## Background
A rental firm hires out robots to arenas, trade fairs and clinics, for days or weeks at a time. Its clients want papers, parcels and drinks taken from room to room, and often want the locker to stay at its destination while the robot moves on. The firm needs an indoor delivery robot: a low self-driving carrier with a friendly face, and a wheeled locker cart that it brings and fetches by itself. Units travel by van, get knocked in doorways and have drinks spilt on them.

## Goals
- Carry 20 kg in two compartments, each taking a standard 400 x 300 x 220 mm tote.
- Drive at 0.8 m/s on the level, fully laden.
- Climb and hold on 5 degree ramps, and cross 10 mm door sills.
- Run 4.5 h at an average of 120 W.
- Recharge within 6 h with nobody plugging it in.
- Leave the locker standing; it must still open when the carrier has gone.
- Let hire staff change the battery on site with hand tools.

## Constraints
- 200 units a year.
- With the locker aboard: at most 600 mm wide, 1,200 mm long and 1,500 mm high, and 70 kg empty.
- Turn round in a corridor 1,500 mm wide.
- Stay upright when someone leans on the locker with 75 N, 1,100 mm above the floor.
- 25.6 V supply, to suit the firm's chargers.
- Emergency stop to ISO 13850.
- Dry, heated buildings; spilt drinks must not reach the electrics.
- The maker assembles and tests in house. It has the usual suppliers for casting, electronics, extrusion, forming and moulding of plastics, machining, painting, printing, rubber, sheet metal, tube work and welding.

---

**Loads to design for**

1. **83 kg laden.** The mass budget is 58 kg empty. My group estimates add up to 63 kg: base 27, rockers with wheels 9, lift 4, cart 23. So drives and structure are sized for 63 + 20 = 83 kg, or 814 N, and stability for 58 kg. On 5 degrees the robot needs 814 x sin 5 = 71 N, plus about 16 N of rolling drag: 87 N.

**Leaving the locker behind**

2. **Carry the cart, don't tow it.** A 740 mm carrier towing a cart of about 1,040 mm makes a train of 1.78 m, against 1.2 m allowed. A locker built onto the robot can't stay behind. So the carrier drives under the cart and lifts it until its castors hang 48 mm above the floor.

3. **A frame open on one side.** The carrier's neck stands ahead of the cabinet, so it can't back out, and the tie between the front legs bars the way forward. Both rails therefore run on the left, with a hoop at each end, in 25.4 x 1.5 mm steel tube. The carrier lowers the cart, rolls 30 mm forward, turns right on the spot and leaves by the open side. The price is a cabinet that hangs from one side and sags an estimated 3 mm when full.

4. **One screw, four guides.** Of the 80 mm stroke, 48 mm put the cart down and 32 mm take the plate clear of it. The load is (23 + 20 + 4) x 9.81 = 461 N; the actuator pushes 850 N at its current limit, and being self-locking it holds without power. Two screws would have to be kept in step. One screw can't resist tilting, so four 16 mm rods run in 70 mm ball bushes. The 75 N lean acts 0.89 m above them: 67 N m, or 17 N m a rod, and 17,000 / 369 mm³ = 46 MPa at its spanner flats.

5. **Cones find the cart, bolts hold it.** Cones with 3 mm tips enter 26 mm holes, so they catch a cart that stands 11 mm off. Two 8 mm bolts then lock it down.

**Turning, ramps and sills**

6. **Two driven wheels.** Car-type steering with a 0.58 m wheelbase and 45 degrees of lock sweeps a radius of over 1 m. Turning about the drive axle, the farthest cart castor sweeps 0.68 m. The axle lies 130 mm behind the middle, so that the neck clears the cabinet when the carrier turns under a parked cart.

7. **Rockers instead of springs.** With wheels and castors fixed to one rigid base, the tyres would hang 11 mm in the air at the foot of a 5 degree ramp (34 mm rise x 188/576). Here each rocker carries a drive wheel 38 mm ahead of its pivot and a castor behind it. The tyres bear about 457 N of the 814 N laden, and a similar share empty. That ramp turns the rocker 4.6 degrees; its rubber stops allow 6.

8. **Motors in the wheels.** Geared motors would fill the 244 mm between the rockers, which lift and cables need. The slope asks 87 x 0.0825 / 2 = 3.6 N m a wheel, and the hub gives 5 N m, 12 at peak. Holding asks 2.9 N m against a 6 N m spring-applied brake. From rest at a 10 mm sill, the pull raises the front castors' load from 241 to 259 N, and they need a push of 259 x 25.5/27.5 = 240 N. Peak torque gives 291 N. But the pull also lightens the tyres, to (555 x 150 - 240 x 69)/188 = 355 N, so grip at a friction of 0.6 is only 213 N. The C45 axle sees 230 N x 51 mm / 378 mm³ = 31 MPa at the carrier's face.

**Seeing past the cart**

9. **Two scanners on opposite corners.** They look out of a lit slot, 282 mm up, 12 mm above the carried hoops. Each sees about 225 degrees, so together they cover the full circle with overlap.

**Stopping**

10. **Hardware decides.** A safety relay reads stop buttons, bumper strips, cart locks and the lowered plate. It cuts drive power and drops the brakes. The robot drives only with the plate right down, or with the cart seated and locked. The rear stop button is only 152 mm above the floor, and without the cart it would be the carrier's only one; so a second, wired in series with it, stands on the head, 0.73 m up. The cart's own button is dead while the cart is parked, and a red one would look live to anyone who wants to halt the carrier beside it. So its head is clear, and the carrier lights it red only while the cart is locked on.

**Totes, spills and batteries**

11. **Opening set by the tote.** The side door's opening is 328 mm wide. It leaves 296 mm of height below the shelf and 302 mm above. The shelf's 100 N hang on four rivets, 25 N each. The cart has its own 12.8 V battery for latch and screen.

12. **A drained tray under the lift plate.** Mounds surround its openings, and a tube leads spills through the floor.

13. **Battery out at the side.** It stands between two posts behind the left panel: six M4 screws for the panel, two for the strap. 25.6 V x 22 Ah = 563 Wh.

**Making it, at 200 a year**

- Chassis and lift plates: 4.76 mm 6061, laser-cut, then drilled and tapped in jigs. They stay flat, which a welded frame wouldn't.
- Rocker bodies, clevises: milled 6061. Hubs, axles: turned. One rocker body serves both sides.
- Locker liner, brackets: laser-cut and folded sheet.
- Cart frame: bent and coped tube, welded, then powder coated.
- Large covers: vacuum-formed ABS, about 2.5 mm, with draft. Both cabinet ends come off one tool.
- Single-curved covers: ABS or acrylic, laser-cut flat and bent hot.
- Neck halves, pedestal, screen housing and bezel: injection moulded, for their bosses and wells.
- Corner bumpers: moulded EPDM.
- Bought: motor cores, brakes, bearings, actuator, guides, castors, batteries, driver, computer, sensors, locks, hinges.

**Assembly and service**

1. Build hubs and brakes, and hang both rockers on their shaft.
2. Fit actuator, driver, relay, posts, rockers and battery to the bottom plate.
3. Add the shelves with front castors, power board and computer, then the deck with scanners, bushes and neck post.
4. Fit skirts, bands, ledge and top cover, then close the neck, whose back half already holds the upper stop button.
5. Stand the rods in their bushes and screw the plate to them there, so that they run in line. Two cables hang in a loop under the plate for its travel.
6. Weld and coat the cart frame; add castors, liner, covers and door.
7. Drive under the cart, lift, lock and test.

With the plate down, holes in it give a key access to the cover screws.

**Check against the brief**

- Width, length, height: met before the feet are added; 505, about 1,040 and 1,360 mm, over door, castors and screen, of 600, 1,200 and 1,500.
- Mass: 58 to 63 kg on estimate, which leaves 7 kg for the feet, safety scanners and hoop strips; to be weighed with them.
- Two totes: met, 300 x 220 mm through 328 x 296 mm, and 400 mm on 449 mm shelves. 20 kg: the open frame's stress and welds have to be worked out.
- Speed: within the drives' reach, since 700 degrees/s at the wheel is 1.0 m/s; whether 0.8 m/s is safe near people depends on the new scanners' fields, see below.
- Ramp: met, 3.6 of 5 N m. Sill: missed from rest, 213 of 240 N; larger front castor wheels or a run-up must be worked out, then tested.
- Run time: 563/120 = 4.7 h, with almost no reserve for ageing: a pack that has lost 5% falls short. A larger one must be fitted, sized for the wear at which the firm retires packs; then to be tested.
- Recharge: 22 Ah at 6 A is 3.7 h, an estimated 4.8 of 6 h with the computer awake, through floor-dock pins. Met on the robot's side; the dock itself is still to be designed.
- Supply: met, 25.6 V; the firm must confirm that its chargers suit the 8 A socket.
- Corridor: met, 1.35 of 1.5 m.
- Lean, locker parked: missed, see below. Locker aboard: sideways, with castors trailing inward, 569 N x 0.17/1.1 = 88 N; met. From the front it nods on its rockers, whose pivot is 0.07 m up, at about 569 x 0.126/(1.1 - 0.07) = 70 N; whether the stops then hold it at 75 N, leaning 6 degrees, is to be worked out and tested.
- Locker opens alone: met; its 38 Wh light the 10 W screen for 3.8 h, and after that a key draws the bolt. Battery change: met.
- ISO 13850: provided for with the cart aboard and for the carrier alone, and the parked cart's dead button is dark; to be validated. Spills: the head's vents open upward over its electrics, and must move underneath or get baffles; then to be tested.
- Knocks and van rides: not shown; the loads on neck and cart locks are to be worked out.

Weak spot, still open:

- Leaving a full cart, the carrier clears the contact pad's screws by only about 3 mm. That rests on the estimated sag, which is to be worked out, then tested with 20 kg in the locker; more sag calls for flatter screw heads.

**Tipping carts, hidden legs and trapped fingers**

None of these three changes is in the model below yet, and no robot goes out on hire until all of them are.

- A parked cart misses the lean target: its share of the 58 kg is 23 x 9.81 x 58/63 = 208 N, so empty it tips at about 208 N x 0.162/1.1 = 31 N from the side, and full at 60 N. Feet must swing out as it is set down, and bear at least 75 x 1.1/208 = 0.40 m from its centre of gravity on every side, door open or shut; folding them within 600 mm, clear of the carrier's way out, has to be worked out.
- The hoops stand ahead of the bumper strips, so only sensors protect there, and none of these has a safety rating. The cart's uprights cast narrow shadows in the scanners' view. Safety-rated scanners must replace the present two and act on the relay, with switch strips on the hoops to cover the shadows. Speed and fields have to be worked out from the stopping distance; the slot may grow taller.
- The lift plate's sides are open, and the lowered rails come within 18 mm of the cowl: fingers can be caught. The lift moves only while the scanners see nobody near. The new scanners must cut the lift's supply too, from farther off than an arm can reach; as they can't tell a wall from a person, an exchange then needs that much free floor all round.

design.py (build123d, millimetres) builds the pieces and their assembly, and ends with product, the parts list, where each made piece names the folder of its shop programs. Its other words: bodies: what moves as one, the first standing still; joins: how the copies of a body hold; joints: a tree, each at 0 in the pose drawn; stops: copies that meet at the end of a range; rolls: how it runs on the floor; cables: drawn only; order: each copy with the way it comes from, and how far; show: about six seconds of the product at work; along: threaded on before the wire is fixed; carries: the load of its use; yearly: how many are made in a year; spec: the ratings, loads, sizes and flows of such a product; drives: what moves each axis; tools: tool points with their payload. Part 1 of 5:

FILE: design.py
"""Indoor delivery robot: a low carrier with a face, and the locker cart that it lifts. The front is -y; the middle of the base is at y = 0."""
import functools
import math

from build123d import *


# Stock
PLATE, STEEL, LINER, FLOOR_T, KEEPER_T = 4.76, 1.9, 1.52, 2.28, 2.66  # gauges of chassis plates, brackets, liner and pan, locker floor, keeper
WALL, DRAFT, MOULD_WALL, MOULD_DRAFT, SEAM = 2.5, 3, 3, 1, 1  # formed and moulded covers
GLUE = 0.1  # the glue line under a trimmed rim
CLEAR = {3: 3.4, 4: 4.5, 5: 5.5, 6: 6.6, 8: 9}  # clearance holes, ISO 273
PILOT, RIVET_HOLE, CLINCH_HOLE, STANDOFF_HOLE = 3.3, 4.1, 5.4, 4.2  # for 4.2 tapping screws, 4 rivets, M4 clinch nuts, M3 clinch standoffs

# Base, outside
BASE_W, BASE_R = 490, 75
BASE_L, FLANK_Y, FLANK_ANGLE = 740, 250, 2.5  # length, and where the sides begin to draw in
SKIRT_Z, SKIRT_TOP, BAND_TOP = 42, 193, 232
SCOOP = [(-176, -2, 128), (-150, 8, 137), (-80, 13, 152), (0, 14, 156), (80, 13, 152), (150, 8, 137), (176, -2, 128)]  # x, depth, height of the crease
SCOOP_Z = (108, 191)
NOSE_EYE, NOSE_EYE_Z, NOSE_RIM, NOSE_FLARE = (76, 32), 173, 6, 20
BUMPER, BUMPER_Z, BUMPER_OUT = (330, 68, 13), 76, 15
DOME_R, DOME_OUT = 56, 16  # the rubber bumpers on the four corners
DOME_WALL = 5
LIGHT_X, LIGHT_Y, LIGHT_R, LIGHT_CUT, LIGHT_TOP, LIGHT_T = 226, 328, 60, 108, 294, 3  # the lit wall of the scanner slot
SCANNER_AT = (180, -310)
SOFFIT_T, WELL_Z, RIM_Z, RIM_W = 3, 303.5, 316, 24
COWL_Z, COWL_BACK, COWL_R = 352, -232, 40
BUTTON_AT, BUTTON_D = [(-156, -300), (156, -300)], 16
FOOT = [(300, 164, -367, -258), (330, 160, -365, -260), (350, 152, -363, -263), (365, 142, -362, -266), (388, 136, -360, -268), (410, 133, -358, -270)]  # z, width, front, back
PANEL_Z, STOP_X, SWITCH_X, SOCKET_X, FAN, FAN_PITCH = 152, 115, -115, -80, 60, 50  # the rear skirt's fittings
STOP_HOLE, SWITCH_D, SOCKET_D = 22.3, 12, 16
EDGE_LEAD_X, EDGE_LEAD_D, FAN_SLOT = 80, 6, (40, 6)  # the bumper strip's lead, the fan's slots
LEDGE_OPENING, SCANNER_HOLE = (178, 314, 80), 54
WELL_FLOOR, WELL_GAP, WELL_LIP, WELL_OPENING, WELL_OPENING_Y, ROD_HOLE = 272, 4, 9, (90, 170), 128, 22  # the tray that the lift plate sinks into
DRAIN_AT, DRAIN = (-150, -20), (12, 9)
DOCK_Y, DOCK_PITCH, DOCK_BLOCK, DOCK_PIN, DOCK_SCREW_X = -351, 34, (132, 22, 12), (15.875, 12), 57

# Neck and head
NECK_W, NECK_Z, NECK_R, NECK_FLARE = 136, 388, 10, 16
NECK_FRONT, NECK_BACK, NECK_SPLIT, HEAD_FRONT = -360, -268, -314, -375  # depths
HEAD, HEAD_Z, FACE, FACE_T = (288, 92), 680, (262, 76), 3
EYE_X, EYE_D, EYE_RINGS, RING_W, RING_DEPTH = 96, 66, (9, 19), 1.587, 0.8
EYE_BOARD_D, EYE_SCREW_R, EYE_BOARD_Y, PCB = 78, 34, -357, 1.6
OVAL, OVAL_Z, SLIT, SLIT_Z, WINDOW_T = (88, 52), 597, (80, 16), 549, 1.5
SONAR_X, SONAR_Z, SONAR_D, SPEAKER_Z = 17, 508, 13, 448
NECK_SCREWS = [(s * x, z) for x, z in ((51, 410), (51, 570), (46, 706)) for s in (-1, 1)]
NECK_JOINT, WELL_D = -342, 8.5  # where the back's screw wells meet the front's bosses
POST_W, POST_Y, POST_TOP, POST_FOOT = 84, -280, 660, (31.75, 50.8)
FOOT_BELOW, FOOT_FRONT = [(x, POST_Y + y) for x in (-18, 18) for y in (7, 25)], [(x, z) for x in (-31, 31) for z in (7, 44)]  # the post foot's screws
NECK_WINDOW = (0, -297.5, 60, 25)  # the neck's cables rise here
POST_SCREWS, CAMERA_SCREW_X = [(x, z) for x in (-30, 30) for z in (430, 645)], 22

# Chassis
FLOOR_TOP = SKIRT_Z + PLATE
DECK_TOP = 242
DECK_Z, LEDGE_TOP = DECK_TOP - PLATE, DECK_TOP + WALL
CASTOR_D, CASTOR_H, CASTOR_TRAIL, CASTOR_BOLTS = 75, 100, 30, (51.5, 61.5)
CASTOR_X, CASTOR_Y, CASTOR_ROOM = 168, 288, 73  # as far out as their swing allows
SHELF_TOP = CASTOR_H + PLATE
HEX = 12.7
REAR_POSTS, FRONT_POSTS = ([(s * x, y) for x, y in half for s in (-1, 1)] for half in (((78, 196), (62, 330)), ((190, -203), (62, -330))))
STANDOFF_AT, PILLAR_AT = REAR_POSTS + FRONT_POSTS, [(-140, 45), (140, 45)]
COVER_POST_AT = [(x, y) for x in (-190, 190) for y in (-170, 150)]
BRACKET, BRACKET_HOLE, BRACKET_PITCH, SIDE_BRACKET_Y, FLANK_BRACKET = 19.05, 14, 10, (-203, 25), 22
HANGER_Y, HANGER_Z = 232, 108  # where a castor swings, the skirt's posts hang from the deck
SKIRT_SCREW_Z, HANGER_SCREW_Z, BAND_SCREW_Z, WASHER_T = (75, 175), (118, 175), 213, 1
BATTERY, BATTERY_Y, BATTERY_PLAY = (290, 108, 135), -132, 0.5  # it slides out between its guides, behind the left side panel
BATTERY_PLUG, BATTERY_PLUG_AT = (22, 12, 22), (38, 110)  # on its left end
STRAP_W, STRAP_LIP, STRAP_HOLE, PAD_T, PAD_SQUEEZE = 44, 18, (18, 12), 3, 1
BATTERY_GUIDE, BATTERY_GUIDE_HOLE = (240, 20, 25), (90, 13)
DRIVER, DRIVER_Y, COMPUTER, COMPUTER_Y, UNIT_HOLES = (150, 97, 31), -3, (150, 108, 48), 262, (130, 76)
SAFETY, SAFETY_AT, SAFETY_HOLES = (60, 80, 45), (160, -8), (44, 64)
POWER_BOARD, POWER_BOARD_Y, POWER_HOLES, BOARD_STANDOFF = (200, 100), -252, (190, 90), 12
NOSE_BACK, NOSE_SCREW_X, NOSE_FOOT_Y = -334, 18, -318
SCANNER_PITCH, SCAN_Z = 48, 282  # the beam passes 12 above the carried cart's hoops

# Drive wheel. Along the axle, 0 is the middle of the tyre and + is outboard.
TRACK, WHEEL_D, TYRE_W = 410, 165, 44
AXLE_Y, AXLE_Z = 130, WHEEL_D / 2  # so far back that the neck swings clear of the cabinet when the carrier turns under its parked cart
HUB_D, HUB_BORE, HUB_MOUTH, HUB_FLOOR, HUB_PCD, GASKET_T = 138, 124, -18.5, 17, 132, 1
GASKET_GAP, SPIGOT_D = 0.7, 126
BEARING_6003 = (17, 35, 10)
INNER_BEARING, HUB_BOSS_D = -21, 44
STATOR_D, STACK, STATOR_SEAT, KEY, KEY_Z = 113, (-8, 12), 22, (14, 6), 8
SENSOR_Z, SENSOR_R, HALL_ANGLES = -11.6, (27, 56), (30, 90, 150)  # 60 degrees are 240 electrical ones
AXLE_END, AXLE_BORE, AXLE_FLATS, LEAD_Z, LEAD_SLOT, LEAD_D = -87, 9, 14, -6, (9, 7), 6
SLEEVE_D, SLEEVE_FLATS, SLEEVE_BORE, SLEEVE_Z = 28, 25, 19, (-34, -25)  # on the hub's cover, for the brake disc
BRAKE_D, BRAKE_Z, BRAKE_FOOT_R, BRAKE_TURN = 88, (-46, -26), 38, 15
ARCH, ARCH_X, ARCH_Z, ARCH_SCREW_Y = (52, 178), 205, 85, 60

# Suspension: on each side a rocker carries drive wheel and rear castor, so that the tyres bear over half of any load
PIVOT_Y, PIVOT_Z, PIVOT_D, PIVOT_BUSH, ROCK = 168, 69, 16, (18, 12, 24, 1), 6  # bush: outside, length, flange, wall
CARRIER_X, CARRIER_W, CARRIER_Y, CARRIER_Z, CARRIER_STEP = 138, 32, (80, 208), (56, CASTOR_H), (128, 5)
CAP_SCREW_Y, CAP_T, CLAMP_GAP = 19, 6.35, 0.3
ARM_T, ARM_SCREWS = 9.53, [(x, y) for x in (-8, 8) for y in (177, 200)]
STOP_T, STOP_Y = 5, (88, 200)
SHAFT_BLOCK, BLOCK_SCREW_Y, END_PLAY = (19.05, 48, 38.1), 16, 0.2
PIVOT_LEAD, BLOCK_LEAD = 0.8, 0.5  # lead-in chamfers

# Lift
LIFT_TOP, LIFT_STROKE, LIFT_W, LIFT_FRONT, LIFT_BACK, LIFT_CUT = 372, 80, 420, -212, 290, 75
LIFT_Z = LIFT_TOP - PLATE
CART_Y, ROD_X, ROD_PITCH, ROD_D, ROD_L, ROD_SCREW_HOLE = 80, 105, 280, 16, 190, 7.5
ROD_AT = [(x, CART_Y + y) for x in (-ROD_X, ROD_X) for y in (-ROD_PITCH / 2, ROD_PITCH / 2)]
GUIDE_D, GUIDE_L, GUIDE_FLANGE, GUIDE_PCD = 28, 70, (48, 6), 38  # LMF16L
CLEVIS, CLEVIS_BASE, CLEVIS_PIN, CLEVIS_GAP, CLEVIS_SCREW_X, EAR_W, PIN_HOLE = (56, 40, 30), 8, 20, 21, 20, 24, 6.2
CONE_X, CONE_D, CONE_H, CONE_TIP, CONE_ANGLE, CONE_HOLE, CONE_TAP = 160, 24, 22, 3, 30, 26, 9  # they find a cart that stands 11 off, either way
CATCH, CATCH_X, CATCH_GAP, CATCH_THROW, CATCH_BOLT, CATCH_Z, CATCH_HOLE = (30, 60, 17), 135, 10, 18, 8, 10, 12  # the locks that hold the cart down
CATCH_SCREWS = [(-10, -12), (10, -48)]
CONTACT_Y, CONTACT_SCREW = CART_Y + 90, 22
SENSOR_AT, SENSOR_GAP, SENSOR_CAP, KEY_HOLE = (30, 122), 2, 5, 12  # the sensor that feels the lowered plate; holes that let a screw's head or a key through

# Cart frame
TUBE_D, TUBE_WALL, BEND_R = 25.4, 1.5, 50.8
LEG_X, INNER_RAIL_X, LEG_Z, HOOP_Z, RUNG_ANGLE = 182, -88, 142, 257, 35
LEG_Y = 468
BEARER, BEARER_R, SPACER_X = (372, 31.75, 44.45), 2.5, 135
BEARER_TOP = LIFT_TOP + LINER + BEARER[2]
RAIL_Z = BEARER_TOP + TUBE_D / 2
COPE_R, COPE_DEPTH, RUNG_GAP, RUNG_SET = TUBE_D / 2, 7, 0.397, 0.5
PLUG_L, PLUG_FLANGE, PLUG_PLAY = 20, 2, 0.3  # the threaded plugs in the legs
ROLLER_D, ROLLER_W, ROLLER_H, ROLLER_TRAIL, PEDAL_TILT = 50, 20, 92, 20, 28  # the cart's castors
CART_CASTOR_TURN = {(-1, -1): 200, (1, -1): 170, (-1, 1): 90, (1, 1): 90}
PAN, PAN_H = (383, 407), 23

# Cabinet
CAB_W, CAB_Z, CAB_TOP, CAB_END_R, CAB_LEFT_R, CAB_RIGHT_R = 484, 388, 1194, 70, 48, 24
CAB_L, CAP_DEPTH, TOP_SEAM_X = 560, 75, 212
CAB_H, CAB_MID, MID_L = CAB_TOP - CAB_Z, (CAB_TOP + CAB_Z) / 2, CAB_L - 2 * CAP_DEPTH
VENT_X = (CAB_LEFT_R - CAB_RIGHT_R) / 2  # the middle of the flat front
VENT, VENT_Z, VENT_PITCH, VENT_COUNT, VENT_T = (360, 24), 509, 36, 9, 1.5
RAIL_MID = (INNER_RAIL_X - LEG_X) / 2
APRON_X, APRON_TOP, APRON_ARC, APRON_T, TUBE_SLOT, TUBE_SLOT_ARC = (-203, 220), 496, 52, 2, 31, 21
APRON_SCREWS = [(x, 489) for x in (-170, -100, 45)]  # the third is behind the neck
ROCKER_AT, ROCKER = (CART_Y - 175, 470), (22, 36)
CAB_STOP_Z, CAB_SPEAKER_Z, GRILLE_HOLE, VENT_HOLE = 1060, 820, 4, 6
BOSS_D, BOSS_DEPTH, SHORT_BOSS, LINER_L = 19.05, 17, 24, 404
LONG_BOSS = (CAB_L - LINER_L) / 2 - WALL
LINER_LEFT, LINER_RIGHT = WALL + SHORT_BOSS - CAB_W / 2, CAB_W / 2 - WALL
LINER_Z, CAB_FLOOR, CAB_SHELF, CEILING = 478, 500, 836, CAB_TOP - WALL - SHORT_BOSS
JAMB, BACK_LAP, TRAY_LIP = 38, 25, 22
BOSS_Z, CAP_BOSS_X, WRAP_BOSS_Y, TOP_BOSSES = (560, 1090), (-150, 170), (-140, 140), [(x, s * y) for x, y in ((40, 70), (180, 140)) for s in (-1, 1)]
TRAY_RIVET_X, TRAY_RIVET_DROP, BACK_RIVET_Y, BACK_RIVET_Z = (-140, 160), 13, 188, (530, 780, 1120)
JAMB_SCREW_Y, JAMB_SCREW_Z = 184, (515, 790, 1120)
CAB_BOARD, CAB_BOARD_Z, CAB_HOLES = (100, 70), 950, (90, 60)
BACKUP, BACKUP_AT, BACKUP_HOLES = (110, 80, 30), (90, 720), (94, 64)  # the cart's own battery
SILL, SILL_Z = (390, 82, 5), 456
DOOR_Z, DOOR_H, DOOR_OUT = 828, 656, 15
DOOR_SEAM_Z, DOOR_SEAM = (745, 960), (3.175, 1)
DOOR_W, DOOR_GAP, DOOR_R, OPENING, DOOR_SWING = 396, 5, 20, (328, 620), 105
HINGE_X, HINGE_Y, HINGE_Z, HINGE_H, HINGE_SCREW, HINGE_PITCH, LEAF_T = 249.2, 205.5, (620, 880, 1040), 80, 20, 56, 2.5
LATCH_X, LATCH_Y, LATCH_TOP, LATCH_THROW, LATCH_SCREW_Z = 215, -185, 905, 10, (862, 892)
BARREL_AT, BARREL_D = (-180, 860), 12  # a key draws the bolt when there is no power
KEEPER_Z, KEEPER_W, KEEPER_SCREW_Z, KEEPER_SLOT = 908, 16, (882, 894), (23, 8)

# Screen
SCREEN_X, SCREEN_Z, SCREEN_TILT, SCREEN_BACK, BEZEL_H, BEZEL_LIP = 156, 1279.5, 48, 24, 14, 2
SCREEN, SCREEN_R, DISPLAY = (196, 300), 18, (165, 275, 22)  # the 11.6 inch display's width
SCREEN_BUTTON_X, SCREEN_BUTTON_D, MIC_AT, MIC_D = 90, 8, (-60, -7), 4
PEDESTAL = [(2, 19, 190), (12, 52, 160), (31, 80, 136), (56, 106, 122), (96, 140, 112)]  # height, left edge, width
PEDESTAL_RIGHT = 205
ROOF_LEAD_X, SCREEN_LEAD, SCREEN_LEAD_D = 142, (34, 0), 24
PEDESTAL_SCREWS = [(x, s * y) for x, y in ((68, 36), (178, 56)) for s in (-1, 1)]
HOUSING_SCREWS = [(x, s * 36) for x in (10, 52) for s in (-1, 1)]
BEZEL_SCREWS = [(x, y) for x in (-90, 90) for y in (-105, 105)]

X, Y, Z = Vector(1, 0, 0), Vector(0, 1, 0), Vector(0, 0, 1)
UP = (Align.CENTER, Align.CENTER, Align.MIN)
DOWN = (Align.CENTER, Align.CENTER, Align.MAX)
CUT = Mode.SUBTRACT
HALF_TURN = Rot(0, 0, 180)


def tan(degrees):
    return math.tan(math.radians(degrees))


def facing(x, y, z, way):
    """A place whose own z points that way."""
    return Plane((x, y, z), z_dir=way).location


def grid(pitch, x=0, y=0):
    return [(x + i * pitch[0] / 2, y + j * pitch[1] / 2) for i in (-1, 1) for j in (-1, 1)]


def ring(radius, count, start=0):
    return [(radius * math.cos(a), radius * math.sin(a)) for a in (math.radians(start + 360 * k / count) for k in range(count))]


def grille(rings, pitch):
    return [(0, 0)] + [p for k in range(1, rings + 1) for p in ring(k * pitch, 6 * k)]


def holes(places, d, depth=400):
    """Holes along the places' z, reaching that far each way."""
    with Locations(*places):
        Cylinder(d / 2, 2 * depth, mode=CUT)


def countersinks(places, size):
    """Holes for ISO 10642 screws; each place lies on the face that takes the head."""
    with Locations(*places):
        CounterSinkHole(CLEAR[size] / 2, 1.12 * size + 0.05, PLATE + 1, 90)


def block(x, y, z, mode=Mode.ADD):
    with Locations((sum(x) / 2, sum(y) / 2, sum(z) / 2)):
        Box(x[1] - x[0], y[1] - y[0], z[1] - z[0], mode=mode)


def half_section(points):
    """Half the section of a turned piece: (radius, z)."""
    with BuildSketch(Plane.XZ) as half:
        Polygon(*points, align=None)
    return half.sketch


def strip(points, t, radius, plane=Plane.XY):
    """The section of a bent strip. The points are the corners of one face, and the metal lies to their left; radius is the inside one, or a list of them."""
    p = [Vector(*q) for q in points]
    radii = radius if isinstance(radius, list) else [radius] * (len(p) - 2)
    ways = [(b - a).normalized() for a, b in zip(p, p[1:])]
    left = [Z.cross(w) for w in ways]
    sides = []
    for off in (0, t):
        edges, start = [], p[0] + left[0] * off
        for k, inside in enumerate(radii):
            turn = math.atan2(ways[k].cross(ways[k + 1]).Z, ways[k].dot(ways[k + 1]))
            r = inside + (t - off if turn > 0 else off)
            corner = p[k + 1] + (left[k] + left[k + 1]) * (off / (1 + math.cos(turn)))
            a, b = corner - ways[k] * r * math.tan(abs(turn) / 2), corner + ways[k + 1] * r * math.tan(abs(turn) / 2)
            edges += [Edge.make_line(start, a), Edge.make_tangent_arc(a, ways[k], b)]
            start = b
        sides += [*edges, Edge.make_line(start, p[-1] + left[-1] * off)]
    ends = [Edge.make_line(p[k], p[k] + left[k] * t) for k in (0, -1)]
    face = Face(Wire(sides + ends))
    return plane * (face if face.normal_at().Z > 0 else -face)


def rounded(corners, plane=Plane.XY):
    """An outline through (x, y, corner radius)."""
    with BuildSketch(plane) as shape:
        Polygon(*[c[:2] for c in corners], align=None)
        for x, y, r in corners:
            if r:
                fillet(shape.vertices().sort_by_distance((x, y, 0))[0], r)
    return shape.sketch


def plan(inset, z=0):
    """The base's outline from above."""
    w, end, kink = BASE_W / 2 - inset, BASE_L / 2 - inset, FLANK_Y - inset * tan(FLANK_ANGLE / 2)
    nose = w - (end - kink) * tan(FLANK_ANGLE)
    right = [(nose, -end, BASE_R - inset), (w, -kink, 0), (w, kink, 0), (nose, end, BASE_R - inset)]
    return rounded(right + [(-x, -y, r) for x, y, r in right], Plane.XY.offset(z))


def octagon(x, y, cut, z=0):
    right = [(x - cut, -y, 20), (x, cut - y, 20), (x, y - cut, 20), (x - cut, y, 20)]
    return rounded(right + [(-a, -b, r) for a, b, r in right], Plane.XY.offset(z))


def across(y):
    """The upright plane at y, seen from the front: its own x and y are x and z, and it faces -y."""
    return Plane.XZ.offset(-y)


def side_post(side, y):
    return Pos(side * (BASE_W / 2 - WALL), y, 0) * Rot(0, 0, 90 - 90 * side)


def post_screws(brackets):
    """Two at each end, so that a post can't turn."""
    return [tuple((b * Pos(-BRACKET_HOLE, s * BRACKET_PITCH / 2, 0)).position)[:2] for b in brackets for s in (-1, 1)]


# Each skirt post's place: on the covers' inner face, its own x pointing outward.
SIDE_BRACKETS, SIDE_HANGERS = [side_post(s, y) for s in (1, -1) for y in SIDE_BRACKET_Y], [side_post(s, HANGER_Y) for s in (1, -1)]
FLANK_BRACKETS = [turn * Pos(BASE_W / 2, s * FLANK_Y, 0) * Rot(0, 0, s * FLANK_ANGLE) * Pos(-WALL, s * FLANK_BRACKET, 0) for turn in (Rot(), HALF_TURN) for s in (-1, 1)]
HANGERS = SIDE_HANGERS + FLANK_BRACKETS
SCANNERS = [SCANNER_AT, (-SCANNER_AT[0], -SCANNER_AT[1])]
CLEVIS_SCREWS = [(s * CLEVIS_SCREW_X, CART_Y) for s in (-1, 1)]
SPACER_AT, CONE_AT = (grid((2 * x, ROD_PITCH), 0, CART_Y) for x in (SPACER_X, CONE_X))
GUIDE_SCREWS = [(x + u, y + v) for x, y in ROD_AT for u, v in ring(GUIDE_PCD / 2, 4, 45)]
# The cart locks stand diagonally, front right and rear left; each one's own y points at its bearer.
CATCHES = [Pos(0, CART_Y, LIFT_TOP) * turn * Pos(-CATCH_X, (ROD_PITCH - BEARER[1]) / 2 - CATCH_GAP) for turn in (HALF_TURN, Rot())]
CATCH_FEET = [tuple((c * Pos(*p)).position)[:2] for c in CATCHES for p in CATCH_SCREWS]
CATCH_LEADS = [tuple((c * Pos(0, -CATCH[1] / 2)).position)[:2] for c in CATCHES]
STRAP_X, BATTERY_GUIDE_Y = BATTERY[0] / 2 + BATTERY_PLAY, BATTERY[1] / 2 + BATTERY_PLAY
STRAP_SCREWS = grid((2 * (STRAP_X + STRAP_HOLE[0]), 2 * STRAP_HOLE[1]), 0, BATTERY_Y)
BATTERY_GUIDE_SCREWS = grid((2 * BATTERY_GUIDE_HOLE[0], 2 * (BATTERY_GUIDE_Y + BATTERY_GUIDE_HOLE[1])), 0, BATTERY_Y)
BLOCK_X = CARRIER_X - CARRIER_W / 2 - PIVOT_BUSH[3] - END_PLAY - SHAFT_BLOCK[0] / 2
BLOCK_SCREWS, ARCH_SCREWS = grid((2 * BLOCK_X, 2 * BLOCK_SCREW_Y), 0, PIVOT_Y), grid((2 * ARCH_X, 2 * ARCH_SCREW_Y), 0, AXLE_Y)
DOCK_PINS = [(k * DOCK_PITCH, DOCK_Y) for k in (-1, 0, 1)]
DOCK_SCREWS = [(s * DOCK_SCREW_X, DOCK_Y) for s in (-1, 1)]
CONTACT_SCREWS = [(0, CONTACT_Y + s * CONTACT_SCREW) for s in (-1, 1)]


def skirt_screws(brackets, heights):
    return [b * facing(WALL, 0, z, X) for b in brackets for z in heights]


# ---------------------------------------------------------------- covers of the base


def scoop(back):
    """The hollow above the front bumper."""
    ribs = []
    for x, depth, crease in SCOOP:
        y = back - BASE_L / 2
        with BuildSketch(Plane.YZ.offset(x)) as rib:
            Polygon((y - 6, SCOOP_Z[0]), (y - 2.5, SCOOP_Z[0]), (y + depth, crease), (y - 2.5, SCOOP_Z[1] + 4), (y - 6, SCOOP_Z[1] + 4), align=None)
        ribs.append(rib.sketch)
    with BuildPart() as hollow:
        loft(ribs)
    return hollow.part


def nose_rim(inset):
    """Stands out of the scoop, round the camera's window."""
    with BuildPart() as pod:
        with BuildSketch(across(1 + inset - BASE_L / 2)):
            with Locations((0, NOSE_EYE_Z)):
                SlotOverall(*[size + 2 * (NOSE_RIM - inset * tan(45 - NOSE_FLARE / 2)) for size in NOSE_EYE])
        extrude(amount=16, dir=Y, taper=-NOSE_FLARE)
        fillet(pod.edges().group_by(Axis.Y)[0], 4 - inset)
        split(bisect_by=Plane.XY.offset(SKIRT_TOP - 1), keep=Keep.BOTTOM)
    return pod.part


def skirt_body(inset, scooped, past=0):
    """One end of the skirt, solid; past runs it on beyond the trim lines."""
    with BuildPart() as body:
        extrude(plan(inset, SKIRT_Z - past), SKIRT_TOP - SKIRT_Z + 2 * past)
        split(bisect_by=across(past - FLANK_Y - SEAM / 2), keep=Keep.TOP)
        if scooped:
            add(scoop(inset * 1.06), mode=CUT)
            add(nose_rim(inset))
    return body.part


def skirt_holes():
    holes(skirt_screws([b for b in FLANK_BRACKETS if b.position.Y < 0], HANGER_SCREW_Z), CLEAR[4], 10)
    holes([facing(EDGE_LEAD_X, -BASE_L / 2, BUMPER_Z, Y)], EDGE_LEAD_D, 10)


def make_front_skirt():
    with BuildPart() as skirt:
        add(skirt_body(0, True))
        add(skirt_body(WALL, True, 1), mode=CUT)
        with BuildSketch(across(-BASE_L / 2)):
            with Locations((0, NOSE_EYE_Z)):
                SlotOverall(NOSE_EYE[0] + 2, NOSE_EYE[1] + 2)
        extrude(amount=30, both=True, mode=CUT)
        skirt_holes()
    return skirt.part


FAN_SLOTS = [(0, PANEL_Z + k * 10) for k in range(-2, 3)]


def make_rear_skirt():
    """Built facing the front, and fitted half a turn round"""
    with BuildPart() as skirt:
        add(skirt_body(0, False))
        add(skirt_body(WALL, False, 1), mode=CUT)
        with BuildSketch(across(-BASE_L / 2)):
            with Locations(*FAN_SLOTS):
                SlotOverall(*FAN_SLOT)
            with Locations(*grid((FAN_PITCH, FAN_PITCH), 0, PANEL_Z)):
                Circle(CLEAR[4] / 2)
            for x, d in ((STOP_X, STOP_HOLE), (SWITCH_X, SWITCH_D + 0.4), (SOCKET_X, SOCKET_D + 0.2)):
                with Locations((x, PANEL_Z)):
                    Circle(d / 2)
        extrude(amount=10, both=True, mode=CUT)
        skirt_holes()
    return skirt.part


def side_cover(bottom, top, on_posts, on_hanger):
    with BuildPart() as cover:
        with BuildSketch():
            with Locations((0, (bottom + top) / 2)):
                RectangleRounded(2 * FLANK_Y - SEAM, top - bottom, 1)
        extrude(amount=WALL)
        holes([(y, z) for y in SIDE_BRACKET_Y for z in on_posts] + [(HANGER_Y, z) for z in on_hanger], CLEAR[4])
    return cover.part


def make_side_panel():
    return side_cover(SKIRT_Z, SKIRT_TOP, SKIRT_SCREW_Z, HANGER_SCREW_Z)


def make_side_band():
    return side_cover(SKIRT_TOP + SEAM / 2, BAND_TOP, [BAND_SCREW_Z], [BAND_SCREW_Z])


def make_end_band():
    start = FLANK_Y + SEAM
    wide, nose = (BASE_W / 2 - (y - FLANK_Y) * tan(FLANK_ANGLE) for y in (start, BASE_L / 2))
    path = [(-wide, -start), (-nose, -BASE_L / 2), (nose, -BASE_L / 2), (wide, -start)]
    with BuildPart() as band:
        extrude(strip(path, WALL, BASE_R - WALL, Plane.XY.offset(SKIRT_TOP + SEAM / 2)), BAND_TOP - SKIRT_TOP - SEAM / 2)
        holes(skirt_screws([b for b in FLANK_BRACKETS if b.position.Y < 0], [BAND_SCREW_Z]), CLEAR[4], 10)
    return band.part


def pillow(size, corner, edge, inset, past=0):
    """A shallow formed cover, solid, its rim on z = 0."""
    grow = past * tan(DRAFT) - inset
    with BuildPart() as body:
        with BuildSketch(Plane.XY.offset(-past)):
            RectangleRounded(size[0] + 2 * grow, size[1] + 2 * grow, corner + grow)
        extrude(amount=size[2] + past - inset, taper=DRAFT)
        fillet(body.edges().group_by(Axis.Z)[-1], edge - inset)
    return body.part


def bumper_body(inset, past=0):
    return pillow(BUMPER, 20, 11, inset, past)


def make_bumper():
    with BuildPart() as bumper:
        add(bumper_body(0))
        add(bumper_body(WALL, 1), mode=CUT)
    return bumper.part


def corner_room():
    """The skirt's corner about the y axis, and the hollow of the rubber bumper on it; z points outward."""
    with BuildPart() as room:
        Cylinder(BASE_R, 4 * DOME_R, rotation=(90, 0, 0))
        with Locations((0, 0, BASE_R + DOME_OUT - DOME_R)):
            Sphere(DOME_R - DOME_WALL)
    return room.part


def make_corner_bumper():
    with BuildPart() as dome:
        with Locations((0, 0, BASE_R + DOME_OUT - DOME_R)):
            Sphere(DOME_R)
        add(corner_room(), mode=CUT)
    return dome.part


def ledge_body(inset, past=0):
    bottom = BAND_TOP + SEAM / 2 - past
    with BuildPart() as body:
        extrude(plan(inset - 1 - past * tan(DRAFT), bottom), LEDGE_TOP - inset - bottom, taper=DRAFT)
        fillet(body.edges().group_by(Axis.Z)[-1], 8 - inset)
    return body.part


def make_ledge():
    with BuildPart() as ledge:
        add(ledge_body(0))
        add(ledge_body(WALL, 1), mode=CUT)
        extrude(octagon(*LEDGE_OPENING, BAND_TOP), 20, mode=CUT)
        holes(SCANNERS, SCANNER_HOLE)
        holes(COVER_POST_AT, CLEAR[5])
    return ledge.part


def make_light_band():
    """Half the lit wall; it steps back behind the scanner."""
    path = [(-LIGHT_X, -SEAM / 2), (-LIGHT_X, -LIGHT_Y), (LIGHT_X - LIGHT_CUT, -LIGHT_Y), (LIGHT_X, LIGHT_CUT - LIGHT_Y), (LIGHT_X, -SEAM / 2)]
    with BuildPart() as band:
        extrude(strip(path, LIGHT_T, [LIGHT_R, 30, 30]), LIGHT_TOP - LEDGE_TOP)
    return band.part


def make_soffit():
    with BuildPart() as soffit:
        extrude(plan(1), SOFFIT_T)
        extrude(octagon(LIGHT_X - 5, LIGHT_Y - 14, LIGHT_CUT - 14), SOFFIT_T, mode=CUT)
    return soffit.part


def top_body(inset, past=0):
    """Well, rim, cowl and the neck's foot as one solid."""
    low, grow = LIGHT_TOP + SOFFIT_T + GLUE - past, past * tan(DRAFT) - inset
    with BuildPart() as rim:
        extrude(plan(2 - grow, low), RIM_Z - inset - low, taper=DRAFT)
        extrude(plan(2 + RIM_W + grow, low), RIM_Z - low, taper=-DRAFT, mode=CUT)
        fillet(rim.edges().group_by(Axis.Z)[-1], 9 - inset)
    back, front = COWL_BACK + grow, -BASE_L / 2 - grow
    wide, nose = (BASE_W / 2 + grow + (y + FLANK_Y) * tan(FLANK_ANGLE) for y in (back, front))
    with BuildPart() as cowl:
        corners = [(-nose, front, BASE_R + grow), (nose, front, BASE_R + grow), (wide, back, COWL_R + 6 + grow), (-wide, back, COWL_R + 6 + grow)]
        extrude(rounded(corners, Plane.XY.offset(low)), COWL_Z - inset - low, taper=DRAFT)
        fillet(cowl.edges().group_by(Axis.Z)[-1], COWL_R - inset)
    rows = []
    for z, width, y0, y1 in FOOT:
        with BuildSketch(Plane.XY.offset(z)) as row:
            with Locations((0, (y0 + y1) / 2)):
                RectangleRounded(width - 2 * inset, y1 - y0 - 2 * inset, NECK_R - inset)
        rows.append(row.sketch)
    with BuildPart() as body:
        loft(rows)
        split(bisect_by=Plane.XY.offset(NECK_Z + past), keep=Keep.BOTTOM)
        add([cowl.part, rim.part])
        extrude(plan(2 + RIM_W / 2, low), WELL_Z - inset - low)
        if not inset:
            fillet(body.faces().filter_by(Plane.XY).filter_by_position(Axis.Z, WELL_Z - 0.1, WELL_Z + 0.1)[0].edges(), 1.4)
    return body.part


def lift_outline(grow=0, z=0):
    """The lift plate from above; its rear corners are cut off, to sink past the lit wall."""
    half, back, cut = LIFT_W / 2 + grow, LIFT_BACK + grow, LIFT_CUT + grow * (1 - tan(22.5))
    right = [(half, LIFT_FRONT - grow, 30 + grow), (half, back - cut, 30 + grow), (half - cut, back, 30 + grow)]
    return rounded(right + [(-x, y, r) for x, y, r in right[::-1]], Plane.XY.offset(z))


def make_top_cover():
    with BuildPart() as cover:
        add(top_body(0))
        add(top_body(WALL, 1), mode=CUT)
        extrude(lift_outline(WELL_GAP, WELL_Z + 1), -WALL - 2, mode=CUT)
        holes(BUTTON_AT, BUTTON_D + 0.2)
    return cover.part


def well_holes(grow=0, z=WELL_FLOOR):
    with BuildSketch(Plane.XY.offset(z)) as opening:
        with Locations((0, WELL_OPENING_Y)):
            RectangleRounded(WELL_OPENING[0] + 2 * grow, WELL_OPENING[1] + 2 * grow, 12 + grow)
        with Locations(*ROD_AT):
            Circle(ROD_HOLE / 2 + grow)
    return opening.sketch


def well_body(inset, past=0):
    """The well's tray, solid; a mound in its floor surrounds each opening."""
    top, floor = WELL_Z - WALL - GLUE + past, WELL_FLOOR - WALL + inset
    with BuildPart() as body:
        extrude(lift_outline(WELL_GAP + 0.5 + WALL - inset + past * tan(DRAFT), top), top - floor, dir=-Z, taper=DRAFT)
        fillet(body.edges().group_by(Axis.Z)[0], 8 - inset)
        extrude(well_holes(WELL_LIP + 2 + inset * tan(22.5), floor), WELL_LIP, taper=45, mode=CUT)
    return body.part


def make_well_tray():
    """Catches what is spilt on the carrier or runs out of the locker, and leads it to the drain"""
    with BuildPart() as well:
        add(well_body(0))
        add(well_body(WALL, 1), mode=CUT)
        extrude(well_holes(), WELL_LIP + 1, mode=CUT)
        holes(COVER_POST_AT, CLEAR[5])
        holes([DRAIN_AT], DRAIN[0] + 0.1)
    return well.part


# ---------------------------------------------------------------- neck and head


def brow_body(inset):
    """The part of the head that stands out beyond the neck."""
    with BuildPart() as brow:
        with BuildSketch(across(NECK_SPLIT)):
            with Locations((0, HEAD_Z)):
                SlotOverall(HEAD[0] - 2 * inset - 0.2, HEAD[1] - 2 * inset - 0.2)
        extrude(amount=NECK_SPLIT - HEAD_FRONT - (inset + FACE_T if inset else 0), taper=MOULD_DRAFT)
        if not inset:
            fillet(brow.edges().group_by(Axis.Y)[0], 4)
    return brow.part


@functools.cache
def neck_body(inset, way):
    """The front (-1) or back (1) half of neck and head, solid, drafted from the seam. Inset, it runs on below."""
    bottom, seam = NECK_Z - 15 * inset, across(NECK_SPLIT)
    with BuildPart() as body:
        with BuildSketch(seam) as tee:
            with Locations((0, HEAD_Z)):
                SlotOverall(HEAD[0] - 2 * inset, HEAD[1] - 2 * inset)
            with Locations((0, (bottom + HEAD_Z) / 2)):
                Rectangle(NECK_W - 2 * inset, HEAD_Z - bottom)
            fillet([v for v in tee.vertices() if abs(v.X) < NECK_W / 2 + 1 and NECK_Z < v.Y < HEAD_Z], NECK_FLARE + inset)
        extrude(amount=abs((NECK_BACK if way > 0 else NECK_FRONT) - NECK_SPLIT) - inset, dir=way * Y, taper=MOULD_DRAFT)
        fillet([e for e in body.edges().group_by(Axis.Y)[min(-way, 0)] if e.center().Z > NECK_Z + 2], NECK_R - inset)
        if way < 0:
            add(brow_body(inset))
    return body.part


def posts(places, d, length, mode=Mode.ADD):
    """Moulded bosses or wells, d across at their places and widening along z."""
    with Locations(*places):
        Cone(d / 2, d / 2 + length * tan(0.6), length, align=UP, mode=mode)


EYE_SCREWS = [(s * EYE_X, HEAD_Z + k * EYE_SCREW_R) for s in (-1, 1) for k in (-1, 1)]


def make_neck_front():
    inner, brow = NECK_FRONT + MOULD_WALL, HEAD_FRONT + FACE_T + MOULD_WALL
    with BuildPart() as half:
        add(neck_body(0, -1))
        add(neck_body(MOULD_WALL, -1), mode=CUT)
        for x, z in NECK_SCREWS:
            floor = brow if z > HEAD_Z else inner
            posts([facing(x, NECK_JOINT, z, -Y)], 8, NECK_JOINT - floor + 1)
            posts([facing(x, floor, z, Y)], PILOT - 0.2, NECK_JOINT - floor, CUT)
        posts([facing(x, EYE_BOARD_Y, z, -Y) for x, z in EYE_SCREWS], 6, EYE_BOARD_Y - brow + 1)
        posts([facing(x, brow, z, Y) for x, z in EYE_SCREWS], 2.1, EYE_BOARD_Y - brow, CUT)
        # Rebates for the face and the two windows, and the openings behind them
        for y, z, size, depth in ((HEAD_FRONT, HEAD_Z, FACE, FACE_T), (NECK_FRONT, OVAL_Z, OVAL, WINDOW_T), (NECK_FRONT, SLIT_Z, SLIT, WINDOW_T)):
            with BuildSketch(across(y + depth)):
                with Locations((0, z)):
                    SlotOverall(size[0] + 0.6, size[1] + 0.6)
            extrude(amount=depth, mode=CUT)
        with BuildSketch(across(inner)):
            for z, size in ((OVAL_Z, OVAL), (SLIT_Z, SLIT)):
                with Locations((0, z)):
                    SlotOverall(size[0] - 6, size[1] - 6)
            with Locations((-SONAR_X, SONAR_Z), (SONAR_X, SONAR_Z)):
                Circle(SONAR_D / 2 + 0.25)
            with Locations(*[(x, SPEAKER_Z + z) for x, z in grille(4, 4.2)]):
                Circle(1.1)
        extrude(amount=MOULD_WALL, mode=CUT)
        holes([facing(s * EYE_X, brow, HEAD_Z, Y) for s in (-1, 1)], EYE_D - 8, 6)
        holes([facing(0, brow, HEAD_Z, Y)], 10, 6)
    return half.part


NECK_WELLS = [facing(x, NECK_JOINT, z, Y) for x, z in NECK_SCREWS]
HEAD_STOP = Pos(0, NECK_SPLIT, HEAD_Z + HEAD[1] / 2) * Rot(-MOULD_DRAFT, 0, 0) * Pos(0, 20, 0) * Rot(0, 0, 90)  # the upper stop button, square to the crown's drafted face


def make_neck_back():
    inner = NECK_BACK - MOULD_WALL
    with BuildPart() as half:
        add(neck_body(0, 1))
        add(neck_body(MOULD_WALL, 1), mode=CUT)
        posts(NECK_WELLS, WELL_D + 4, inner - NECK_JOINT + 1)
        posts([facing(x, POST_Y, z, Y) for x, z in POST_SCREWS], 9, inner - POST_Y + 1)
        posts([well * Pos(0, 0, MOULD_WALL) for well in NECK_WELLS], WELL_D, NECK_BACK - NECK_JOINT, CUT)
        holes(NECK_WELLS, CLEAR[4], MOULD_WALL)
        posts([facing(x, POST_Y, z, Y) for x, z in POST_SCREWS], CLEAR[4], NECK_BACK - POST_Y, CUT)
        holes([HEAD_STOP], STOP_HOLE, 10)
        # A group of vents in the crown on each side of the stop button
        with BuildSketch(Plane.XY.offset(HEAD_Z + HEAD[1] / 2)):
            with Locations(*[(group * 72 + k * 9, NECK_SPLIT + 20) for group in (-1, 1) for k in range(-2, 3)]):
                SlotOverall(20, 3, rotation=90)
        extrude(amount=-MOULD_WALL - 1, mode=CUT)
    return half.part


def make_face_panel():
    with BuildPart() as face:
        with BuildSketch():
            SlotOverall(*FACE)
        extrude(amount=FACE_T)
        holes([(-EYE_X, 0), (EYE_X, 0)], EYE_D + 0.4)
    return face.part


def make_eye_lens():
    with BuildPart() as lens:
        Cylinder(EYE_D / 2, FACE_T, align=UP)
        with BuildSketch(Plane.XY.offset(FACE_T)):
            for r in reversed(EYE_RINGS):
                Circle(r + RING_W / 2)
                Circle(r - RING_W / 2, mode=CUT)
        extrude(amount=-RING_DEPTH, mode=CUT)
    return lens.part


def window(size):
    with BuildPart() as pane:
        with BuildSketch():
            SlotOverall(*size)
        extrude(amount=WINDOW_T)
    return pane.part


def make_oval_window():
    return window(OVAL)


def make_slit_window():
    return window(SLIT)


# ---------------------------------------------------------------- covers of the cabinet; y is measured from the cabinet's middle


@functools.cache
def cap_body(inset, past=0):
    """An end of the cabinet, solid, its rim on z = 0."""
    grow = past * tan(DRAFT) - inset
    with BuildPart() as body:
        with BuildSketch(Plane.XY.offset(-past)):
            Rectangle(CAB_W + 2 * grow, CAB_H + 2 * grow)
        extrude(amount=CAP_DEPTH + past - inset, taper=DRAFT)
        fillet(body.edges().group_by(Axis.Z)[-1].filter_by(Axis.X), CAB_END_R - inset)
        for side, r in ((-1, CAB_LEFT_R), (1, CAB_RIGHT_R)):
            fillet([e for e in body.edges() if side * e.center().X > CAB_W / 2 - 20 and e.center().Z > 1 - past], r - inset)
    return body.part


RAIL_XS = (-LEG_X, INNER_RAIL_X)
VENT_XS = [(k - VENT_COUNT // 2) * VENT_PITCH for k in range(VENT_COUNT)]
CAB_GRILLE, CAP_HEEL = grille(2, 7), CAB_Z + CAP_DEPTH * tan(DRAFT)


def cap(up):
    """up is 1 where the piece's y points up in the robot, and -1 where it points down."""
    with BuildPart() as shell:
        add(cap_body(0))
        add(cap_body(WALL, 1), mode=CUT)
        with BuildSketch():
            with Locations(*[(x, up * (RAIL_Z - 40 - CAB_MID)) for x in RAIL_XS]):
                SlotCenterToCenter(80, TUBE_SLOT, rotation=90)
        extrude(amount=CAP_DEPTH, mode=CUT)
        holes([(x, up * (z - CAB_MID)) for x, z in APRON_SCREWS], CLEAR[4])
        holes([(VENT_X + x, up * (VENT_Z + 2 - CAB_MID)) for x in VENT_XS], VENT_HOLE)
    return shell.part


def make_front_cap():
    return cap(1)


def make_rear_cap():
    """With the stop button and the speaker's grille"""
    with BuildPart() as shell:
        add(cap(-1))
        holes([(0, CAB_MID - CAB_STOP_Z)], STOP_HOLE)
        holes([(x, y + CAB_MID - CAB_SPEAKER_Z) for x, y in CAB_GRILLE], GRILLE_HOLE)
    return shell.part


def make_vent_strip():
    with BuildPart() as vent:
        with BuildSketch():
            RectangleRounded(*VENT, 1)
            with Locations(*[(x, 2) for x in VENT_XS]):
                RectangleRounded(12, 12, 1, mode=CUT)
        extrude(amount=VENT_T)
    return vent.part


APRON_BEND = Pos(0, CAB_END_R, CAP_HEEL + CAB_END_R * tan((90 - DRAFT) / 2))  # the axis of the cap's lower curve


def apron(side):
    """Covers the foot of a cap and is slotted like it for the rails; its back is the cap's face, y = 0. side is 1 at the front, -1 at the rear."""
    with BuildPart() as cover:
        with BuildSketch(Plane.YZ.offset(side * APRON_X[0])):
            with BuildLine():
                arcs = [CenterArc(tuple(APRON_BEND.position)[1:], r, 180, APRON_ARC, mode=Mode.PRIVATE) for r in (CAB_END_R, CAB_END_R + APRON_T)]
                inner, outer = (Spline(*[arc @ (k / 4) for k in range(5)], tangents=(arc % 0, arc % 1)) for arc in arcs)
                Polyline(inner @ 0, (0, APRON_TOP), (-APRON_T, APRON_TOP), outer @ 0)
                Line(inner @ 1, outer @ 1)
            make_face()
        extrude(amount=APRON_X[1] - APRON_X[0], dir=side * X)
        with BuildSketch(Plane(APRON_BEND * Rot(90 + TUBE_SLOT_ARC, 0, 0))):
            with Locations(*[(side * x, -40) for x in RAIL_XS]):
                SlotCenterToCenter(80, TUBE_SLOT, rotation=90)
        extrude(amount=CAP_DEPTH, mode=CUT)
        holes([facing(side * x, 0, z, Y) for x, z in APRON_SCREWS], CLEAR[4], 10)
    return cover.part


def make_front_apron():
    return apron(1)


def make_rear_apron():
    """The front apron's mirror image"""
    return apron(-1)


def make_wrap():
    """The cabinet's left wall and roof."""
    lip = PAN[0] / 2 + 1.5
    path = [(TOP_SEAM_X, CAB_TOP), (-CAB_W / 2, CAB_TOP), (-CAB_W / 2, CAB_Z), (-lip, CAB_Z)]
    with BuildPart() as wrap:
        extrude(strip(path, WALL, CAB_LEFT_R - WALL, Plane.XZ), MID_L / 2 - SEAM, both=True)
        holes([(x, y, CAB_TOP) for x, y in PEDESTAL_SCREWS], CLEAR[4], 10)
        holes([(ROOF_LEAD_X, 0, CAB_TOP)], 30, 10)
        with Locations((-CAB_W / 2, ROCKER_AT[0] - CART_Y, ROCKER_AT[1])):
            Box(20, ROCKER[0] + 0.4, ROCKER[1] + 0.4, mode=CUT)
    return wrap.part


JAMB_SCREWS = [(s * JAMB_SCREW_Y, z) for s in (-1, 1) for z in JAMB_SCREW_Z]
HINGE_SCREWS = [(HINGE_Y - HINGE_SCREW, z + s * HINGE_PITCH / 2) for z in HINGE_Z for s in (-1, 1)]


def keeper_slot():
    """Its top keeps the shut door from being lifted off the bolt and the hinge pins. The key's barrel passes below it."""
    with Locations((LINER_RIGHT, LATCH_Y, KEEPER_Z - 3)):
        Box(12, *KEEPER_SLOT, align=UP, mode=CUT)
    holes([facing(LINER_RIGHT, *BARREL_AT, X)], BARREL_D + 2, 6)


def make_door_frame():
    lip = PAN[0] / 2 + 1.5
    path = [(lip, CAB_Z), (CAB_W / 2, CAB_Z), (CAB_W / 2, CAB_TOP), (TOP_SEAM_X + SEAM, CAB_TOP)]
    with BuildPart() as frame:
        extrude(strip(path, WALL, CAB_RIGHT_R - WALL, Plane.XZ), MID_L / 2 - SEAM, both=True)
        with BuildSketch(Plane.YZ.offset(CAB_W / 2)):
            with Locations((0, DOOR_Z)):
                RectangleRounded(*OPENING, 12)
        extrude(amount=-WALL, mode=CUT)
        holes([facing(CAB_W / 2, y, z, X) for y, z in JAMB_SCREWS + HINGE_SCREWS], CLEAR[4], 5)
        keeper_slot()
        with BuildSketch(Plane.YZ.offset(CAB_W / 2)):  # room for the keeper's screw heads, so that the door can be pushed 2 past shut
            with Locations((LATCH_Y, sum(KEEPER_SCREW_Z) / 2)):
                SlotCenterToCenter(KEEPER_SCREW_Z[1] - KEEPER_SCREW_Z[0], KEY_HOLE - 1, rotation=90)
        extrude(amount=-WALL, mode=CUT)
    return frame.part


def make_sill():
    with BuildPart() as sill:
        with BuildSketch():
            RectangleRounded(*SILL[:2], 6)
        extrude(amount=SILL[2])
    return sill.part


def door_body(inset, past=0):
    return pillow((DOOR_W, DOOR_H, DOOR_OUT - DOOR_GAP - LINER), DOOR_R, 7, inset, past)


DOOR_FACE, DOOR_BARREL = DOOR_OUT - DOOR_GAP - LINER, (BARREL_AT[0], BARREL_AT[1] - DOOR_Z)


def make_door_skin():
    with BuildPart() as skin:
        add(door_body(0))
        add(door_body(WALL, 1), mode=CUT)
        with Locations(*[(0, z - DOOR_Z, DOOR_FACE) for z in DOOR_SEAM_Z]):
            Box(DOOR_W + 2, DOOR_SEAM[0], 2 * DOOR_SEAM[1], mode=CUT)
        holes([DOOR_BARREL], BARREL_D + 2)
    return skin.part


SCREEN_PLACE = Pos(SCREEN_X, 0, SCREEN_Z) * Rot(0, SCREEN_TILT, 0)


PEDESTAL_TOP = Pos(0, 0, -CAB_TOP) * SCREEN_PLACE * Pos(0, 0, -SCREEN_BACK)


def pedestal_body(inset):
    """Flows out of the roof, z = 0, to the back of the screen."""
    rows = []
    for z, left, width in PEDESTAL:
        right = PEDESTAL_RIGHT - z * tan(DRAFT)
        with BuildSketch(Plane.XY.offset(z - 0.8 * inset)) as row:
            with Locations(((left + right) / 2, 0)):
                RectangleRounded(right - left - 2 * inset, width - 2 * inset, (right - left) / 4 - inset)
        rows.append(row.sketch)
    with BuildPart() as body:
        loft(rows)
        extrude(rows[0], -PEDESTAL[0][0])
        split(bisect_by=Plane(PEDESTAL_TOP).offset(-inset), keep=Keep.BOTTOM)
    return body.part


def pedestal_shell():
    with BuildPart() as bosses:
        posts(PEDESTAL_SCREWS, 8, 30)
        posts([facing(x, y, 30, -Z) for x, y in PEDESTAL_SCREWS], PILOT - 0.5, 30, CUT)
    with BuildPart() as room:
        add(pedestal_body(WALL))
        add(bosses.part, mode=CUT)
    with BuildPart() as shell:
        add(pedestal_body(0))
        add(room.part, mode=CUT)
    return shell.part


def make_pedestal():
    with BuildPart() as pedestal:
        add(pedestal_shell())
        holes([PEDESTAL_TOP * Pos(x, y) for x, y in HOUSING_SCREWS], CLEAR[4], 4)
        holes([PEDESTAL_TOP * Pos(*SCREEN_LEAD)], SCREEN_LEAD_D, 4)
    return pedestal.part


def housing_body(inset):
    with BuildPart() as body:
        with BuildSketch():
            RectangleRounded(SCREEN[0] - 2 * inset, SCREEN[1] - 2 * inset, SCREEN_R - inset)
        extrude(amount=SCREEN_BACK - inset, dir=-Z, taper=MOULD_DRAFT)
        fillet(body.edges().group_by(Axis.Z)[0], 14 - inset)
    return body.part


BEZEL_WELLS = [facing(x, y, 0, -Z) for x, y in BEZEL_SCREWS]


def moulded_housing():
    rib_top = BEZEL_H - BEZEL_LIP - DISPLAY[2]
    with BuildPart() as room:
        add(housing_body(MOULD_WALL))
        posts(BEZEL_WELLS, WELL_D + 4, SCREEN_BACK, CUT)
        with BuildSketch(Plane.XY.offset(-SCREEN_BACK)):  # ribs under the display
            with Locations((0, -90), (0, 90)):
                Rectangle(DISPLAY[0] - 10, 2.2)
        extrude(amount=SCREEN_BACK + rib_top, taper=MOULD_DRAFT, mode=CUT)
    with BuildPart() as housing:
        add(housing_body(0))
        add(room.part, mode=CUT)
        holes(BEZEL_SCREWS + HOUSING_SCREWS, CLEAR[4])
        posts([well * Pos(0, 0, MOULD_WALL) for well in BEZEL_WELLS], WELL_D, SCREEN_BACK, CUT)
        holes([SCREEN_LEAD], SCREEN_LEAD_D)
    return housing.part


MIC_PORT = facing(MIC_AT[0], -SCREEN[1] / 2, MIC_AT[1], -Y)


def make_screen_housing():
    with BuildPart() as housing:
        add(moulded_housing())
        holes([MIC_PORT], MIC_D, 6)
    return housing.part

def bezel_body(inset):
    with BuildPart() as body:
        with BuildSketch():
            RectangleRounded(SCREEN[0] - 2 * inset, SCREEN[1] - 2 * inset, SCREEN_R - inset)
        extrude(amount=BEZEL_H - inset, taper=MOULD_DRAFT)
        chamfer(body.edges().group_by(Axis.Z)[-1], 3 - 0.6 * inset)
    return body.part


def make_screen_bezel():
    inside = BEZEL_H - BEZEL_LIP
    with BuildPart() as bezel:
        add(bezel_body(0))
        add(bezel_body(BEZEL_LIP), mode=CUT)
        posts(BEZEL_SCREWS, 7.6, inside + 1)
        posts([facing(x, y, inside, -Z) for x, y in BEZEL_SCREWS], PILOT - 0.2, inside, CUT)
        with BuildSketch(Plane.XY.offset(inside)):  # a rim that locates the display
            RectangleRounded(DISPLAY[0] + 3.6, DISPLAY[1] + 3.6, 2)
            RectangleRounded(DISPLAY[0] + 0.8, DISPLAY[1] + 0.8, 0.6, mode=CUT)
        extrude(amount=-3)
        with BuildSketch(Plane.XY.offset(inside)):
            RectangleRounded(DISPLAY[0] - 16, DISPLAY[1] - 14, 1)
        extrude(amount=BEZEL_LIP, mode=CUT)
        holes([(SCREEN_BUTTON_X, 0)], SCREEN_BUTTON_D)
    return bezel.part


# ---------------------------------------------------------------- the cart's frame


def tube(points, side):
    """A tube bent through these corners; side is square to their plane."""
    with BuildPart() as bent:
        with BuildLine() as centre:
            FilletPolyline(*points, radius=BEND_R)
        with BuildSketch(Plane(points[0], x_dir=side, z_dir=Vector(points[1]) - Vector(points[0]))):
            Circle(TUBE_D / 2)
            Circle(TUBE_D / 2 - TUBE_WALL, mode=CUT)
        sweep(path=centre.wire())
    return bent.part


def rail(foot):
    return tube([(0, -LEG_Y, foot), (0, -LEG_Y, RAIL_Z), (0, LEG_Y, RAIL_Z), (0, LEG_Y, foot)], X)


def make_outer_rail():
    return rail(LEG_Z)


def make_inner_rail():
    with BuildPart() as coped:
        add(rail(HOOP_Z + COPE_R - COPE_DEPTH))
        holes([facing(0, s * LEG_Y, HOOP_Z, X) for s in (-1, 1)], 2 * COPE_R, 20)
    return coped.part


def make_hoop():
    with BuildPart() as coped:
        add(tube([(COPE_R - COPE_DEPTH - LEG_X, 0, HOOP_Z), (LEG_X, 0, HOOP_Z), (LEG_X, 0, LEG_Z)], Y))
        holes([(-LEG_X, 0, HOOP_Z)], 2 * COPE_R, 20)
    return coped.part


RUNG_SPAN = LEG_X + INNER_RAIL_X


def make_rung():
    """Coped a little wide, since it sits on the rails' bends."""
    with BuildPart() as rung:
        with BuildSketch(Plane.YZ):
            Circle(TUBE_D / 2)
            Circle(TUBE_D / 2 - TUBE_WALL, mode=CUT)
        extrude(amount=RUNG_SPAN / 2 - COPE_R + COPE_DEPTH, both=True)
        holes([(s * RUNG_SPAN / 2, 0) for s in (-1, 1)], 2 * (COPE_R + RUNG_GAP))
    return rung.part


PLUG_R = TUBE_D / 2 - TUBE_WALL - PLUG_PLAY / 2
PLUG_SECTION = [(PLUG_R - 1, PLUG_L), (PLUG_R, PLUG_L - 1), (PLUG_R, 0), (TUBE_D / 2, 0), (TUBE_D / 2, -PLUG_FLANGE)]


def make_leg_plug():
    """Welded into a leg, and tapped M10 for the castor's stem"""
    return turned([(5, PLUG_L), *PLUG_SECTION, (5, -PLUG_FLANGE)])


BEARER_HOLES = [(ROD_X, KEY_HOLE + 3), (SPACER_X, KEY_HOLE), (CONE_X, CONE_HOLE)]  # from below, through the pan too
CATCH_HOLE_Z = LIFT_TOP + CATCH_Z + 1 - (BEARER_TOP - BEARER[2] / 2)  # the cart can rise 1 before it meets a bolt


def make_bearer():
    """Lies across the lift plate; the cones enter it from below, a lock's bolt from the side, and the spacers' screws sit inside it"""
    with BuildPart() as bearer:
        with BuildSketch(Plane.YZ):
            RectangleRounded(*BEARER[1:], BEARER_R)
            RectangleRounded(BEARER[1] - 2 * TUBE_WALL, BEARER[2] - 2 * TUBE_WALL, BEARER_R - TUBE_WALL, mode=CUT)
        extrude(amount=BEARER[0] / 2, both=True)
        holes([(s * SPACER_X, 0) for s in (-1, 1)], CLEAR[6])
        for x, d in BEARER_HOLES:
            holes([(s * x, 0, -BEARER[2] / 2) for s in (-1, 1)], d, 5)
        holes([facing(s * CATCH_X, 0, CATCH_HOLE_Z, Y) for s in (-1, 1)], CATCH_HOLE)
    return bearer.part


def tray(x, y, lip, t):
    """A sheet with four flanges turned down, its top on z = 0; the corners are relieved."""
    relief = 2 * t + 2
    with BuildPart() as folded:
        extrude(strip([(x / 2, -lip), (x / 2, 0), (-x / 2, 0), (-x / 2, -lip)], t, t, Plane.XZ), y / 2 - relief, both=True)
        extrude(strip([(y / 2, -lip), (y / 2, 0), (-y / 2, 0), (-y / 2, -lip)], t, t, Plane.YZ), x / 2 - relief, both=True)
    return folded.part


def make_belly_pan():
    """Built upside down"""
    with BuildPart() as pan:
        add(tray(*PAN, PAN_H, LINER))
        for x, d in BEARER_HOLES:
            holes(grid((2 * x, ROD_PITCH)), d)
        extrude(windows([(-x, y - CART_Y, *[size + 2 * (CATCH_GAP - 1) for size in CATCH[:2]]) for x, y in CATCH_LEADS], 6), -LINER, mode=CUT)
        holes([(s * CONTACT_SCREW, CONTACT_Y - CART_Y) for s in (-1, 1)], CLEAR[4])
        with Locations((0, CONTACT_Y - CART_Y)):
            Box(31, 17, 10, mode=CUT)
    return pan.part


# ---------------------------------------------------------------- liner and door

TRAY_W, TRAY_X = LINER_RIGHT - LINER_LEFT - 3 * LINER - 1, (LINER_LEFT + LINER + LINER_RIGHT) / 2
TRAY_TOPS = (CAB_FLOOR, CAB_SHELF, CEILING)
CAP_BOSSES = [(x, z) for x in CAP_BOSS_X for z in BOSS_Z]
LEAD_HOLE = 10


def liner_tray(t, extra=(), d=0):
    with BuildPart() as shelf:
        add(tray(TRAY_W, LINER_L - 2 * LINER, TRAY_LIP, t))
        holes([facing(x - TRAY_X, 0, -TRAY_RIVET_DROP, Y) for x in TRAY_RIVET_X], RIVET_HOLE)
        if extra:
            holes([(x - TRAY_X, y) for x, y in extra], d)
    return shelf.part


def make_floor_tray():
    return liner_tray(FLOOR_T, grid((2 * SPACER_X, ROD_PITCH)), CLEAR[6])


def make_shelf():
    return liner_tray(LINER)


def make_ceiling():
    return liner_tray(LINER, TOP_BOSSES, CLEAR[5])
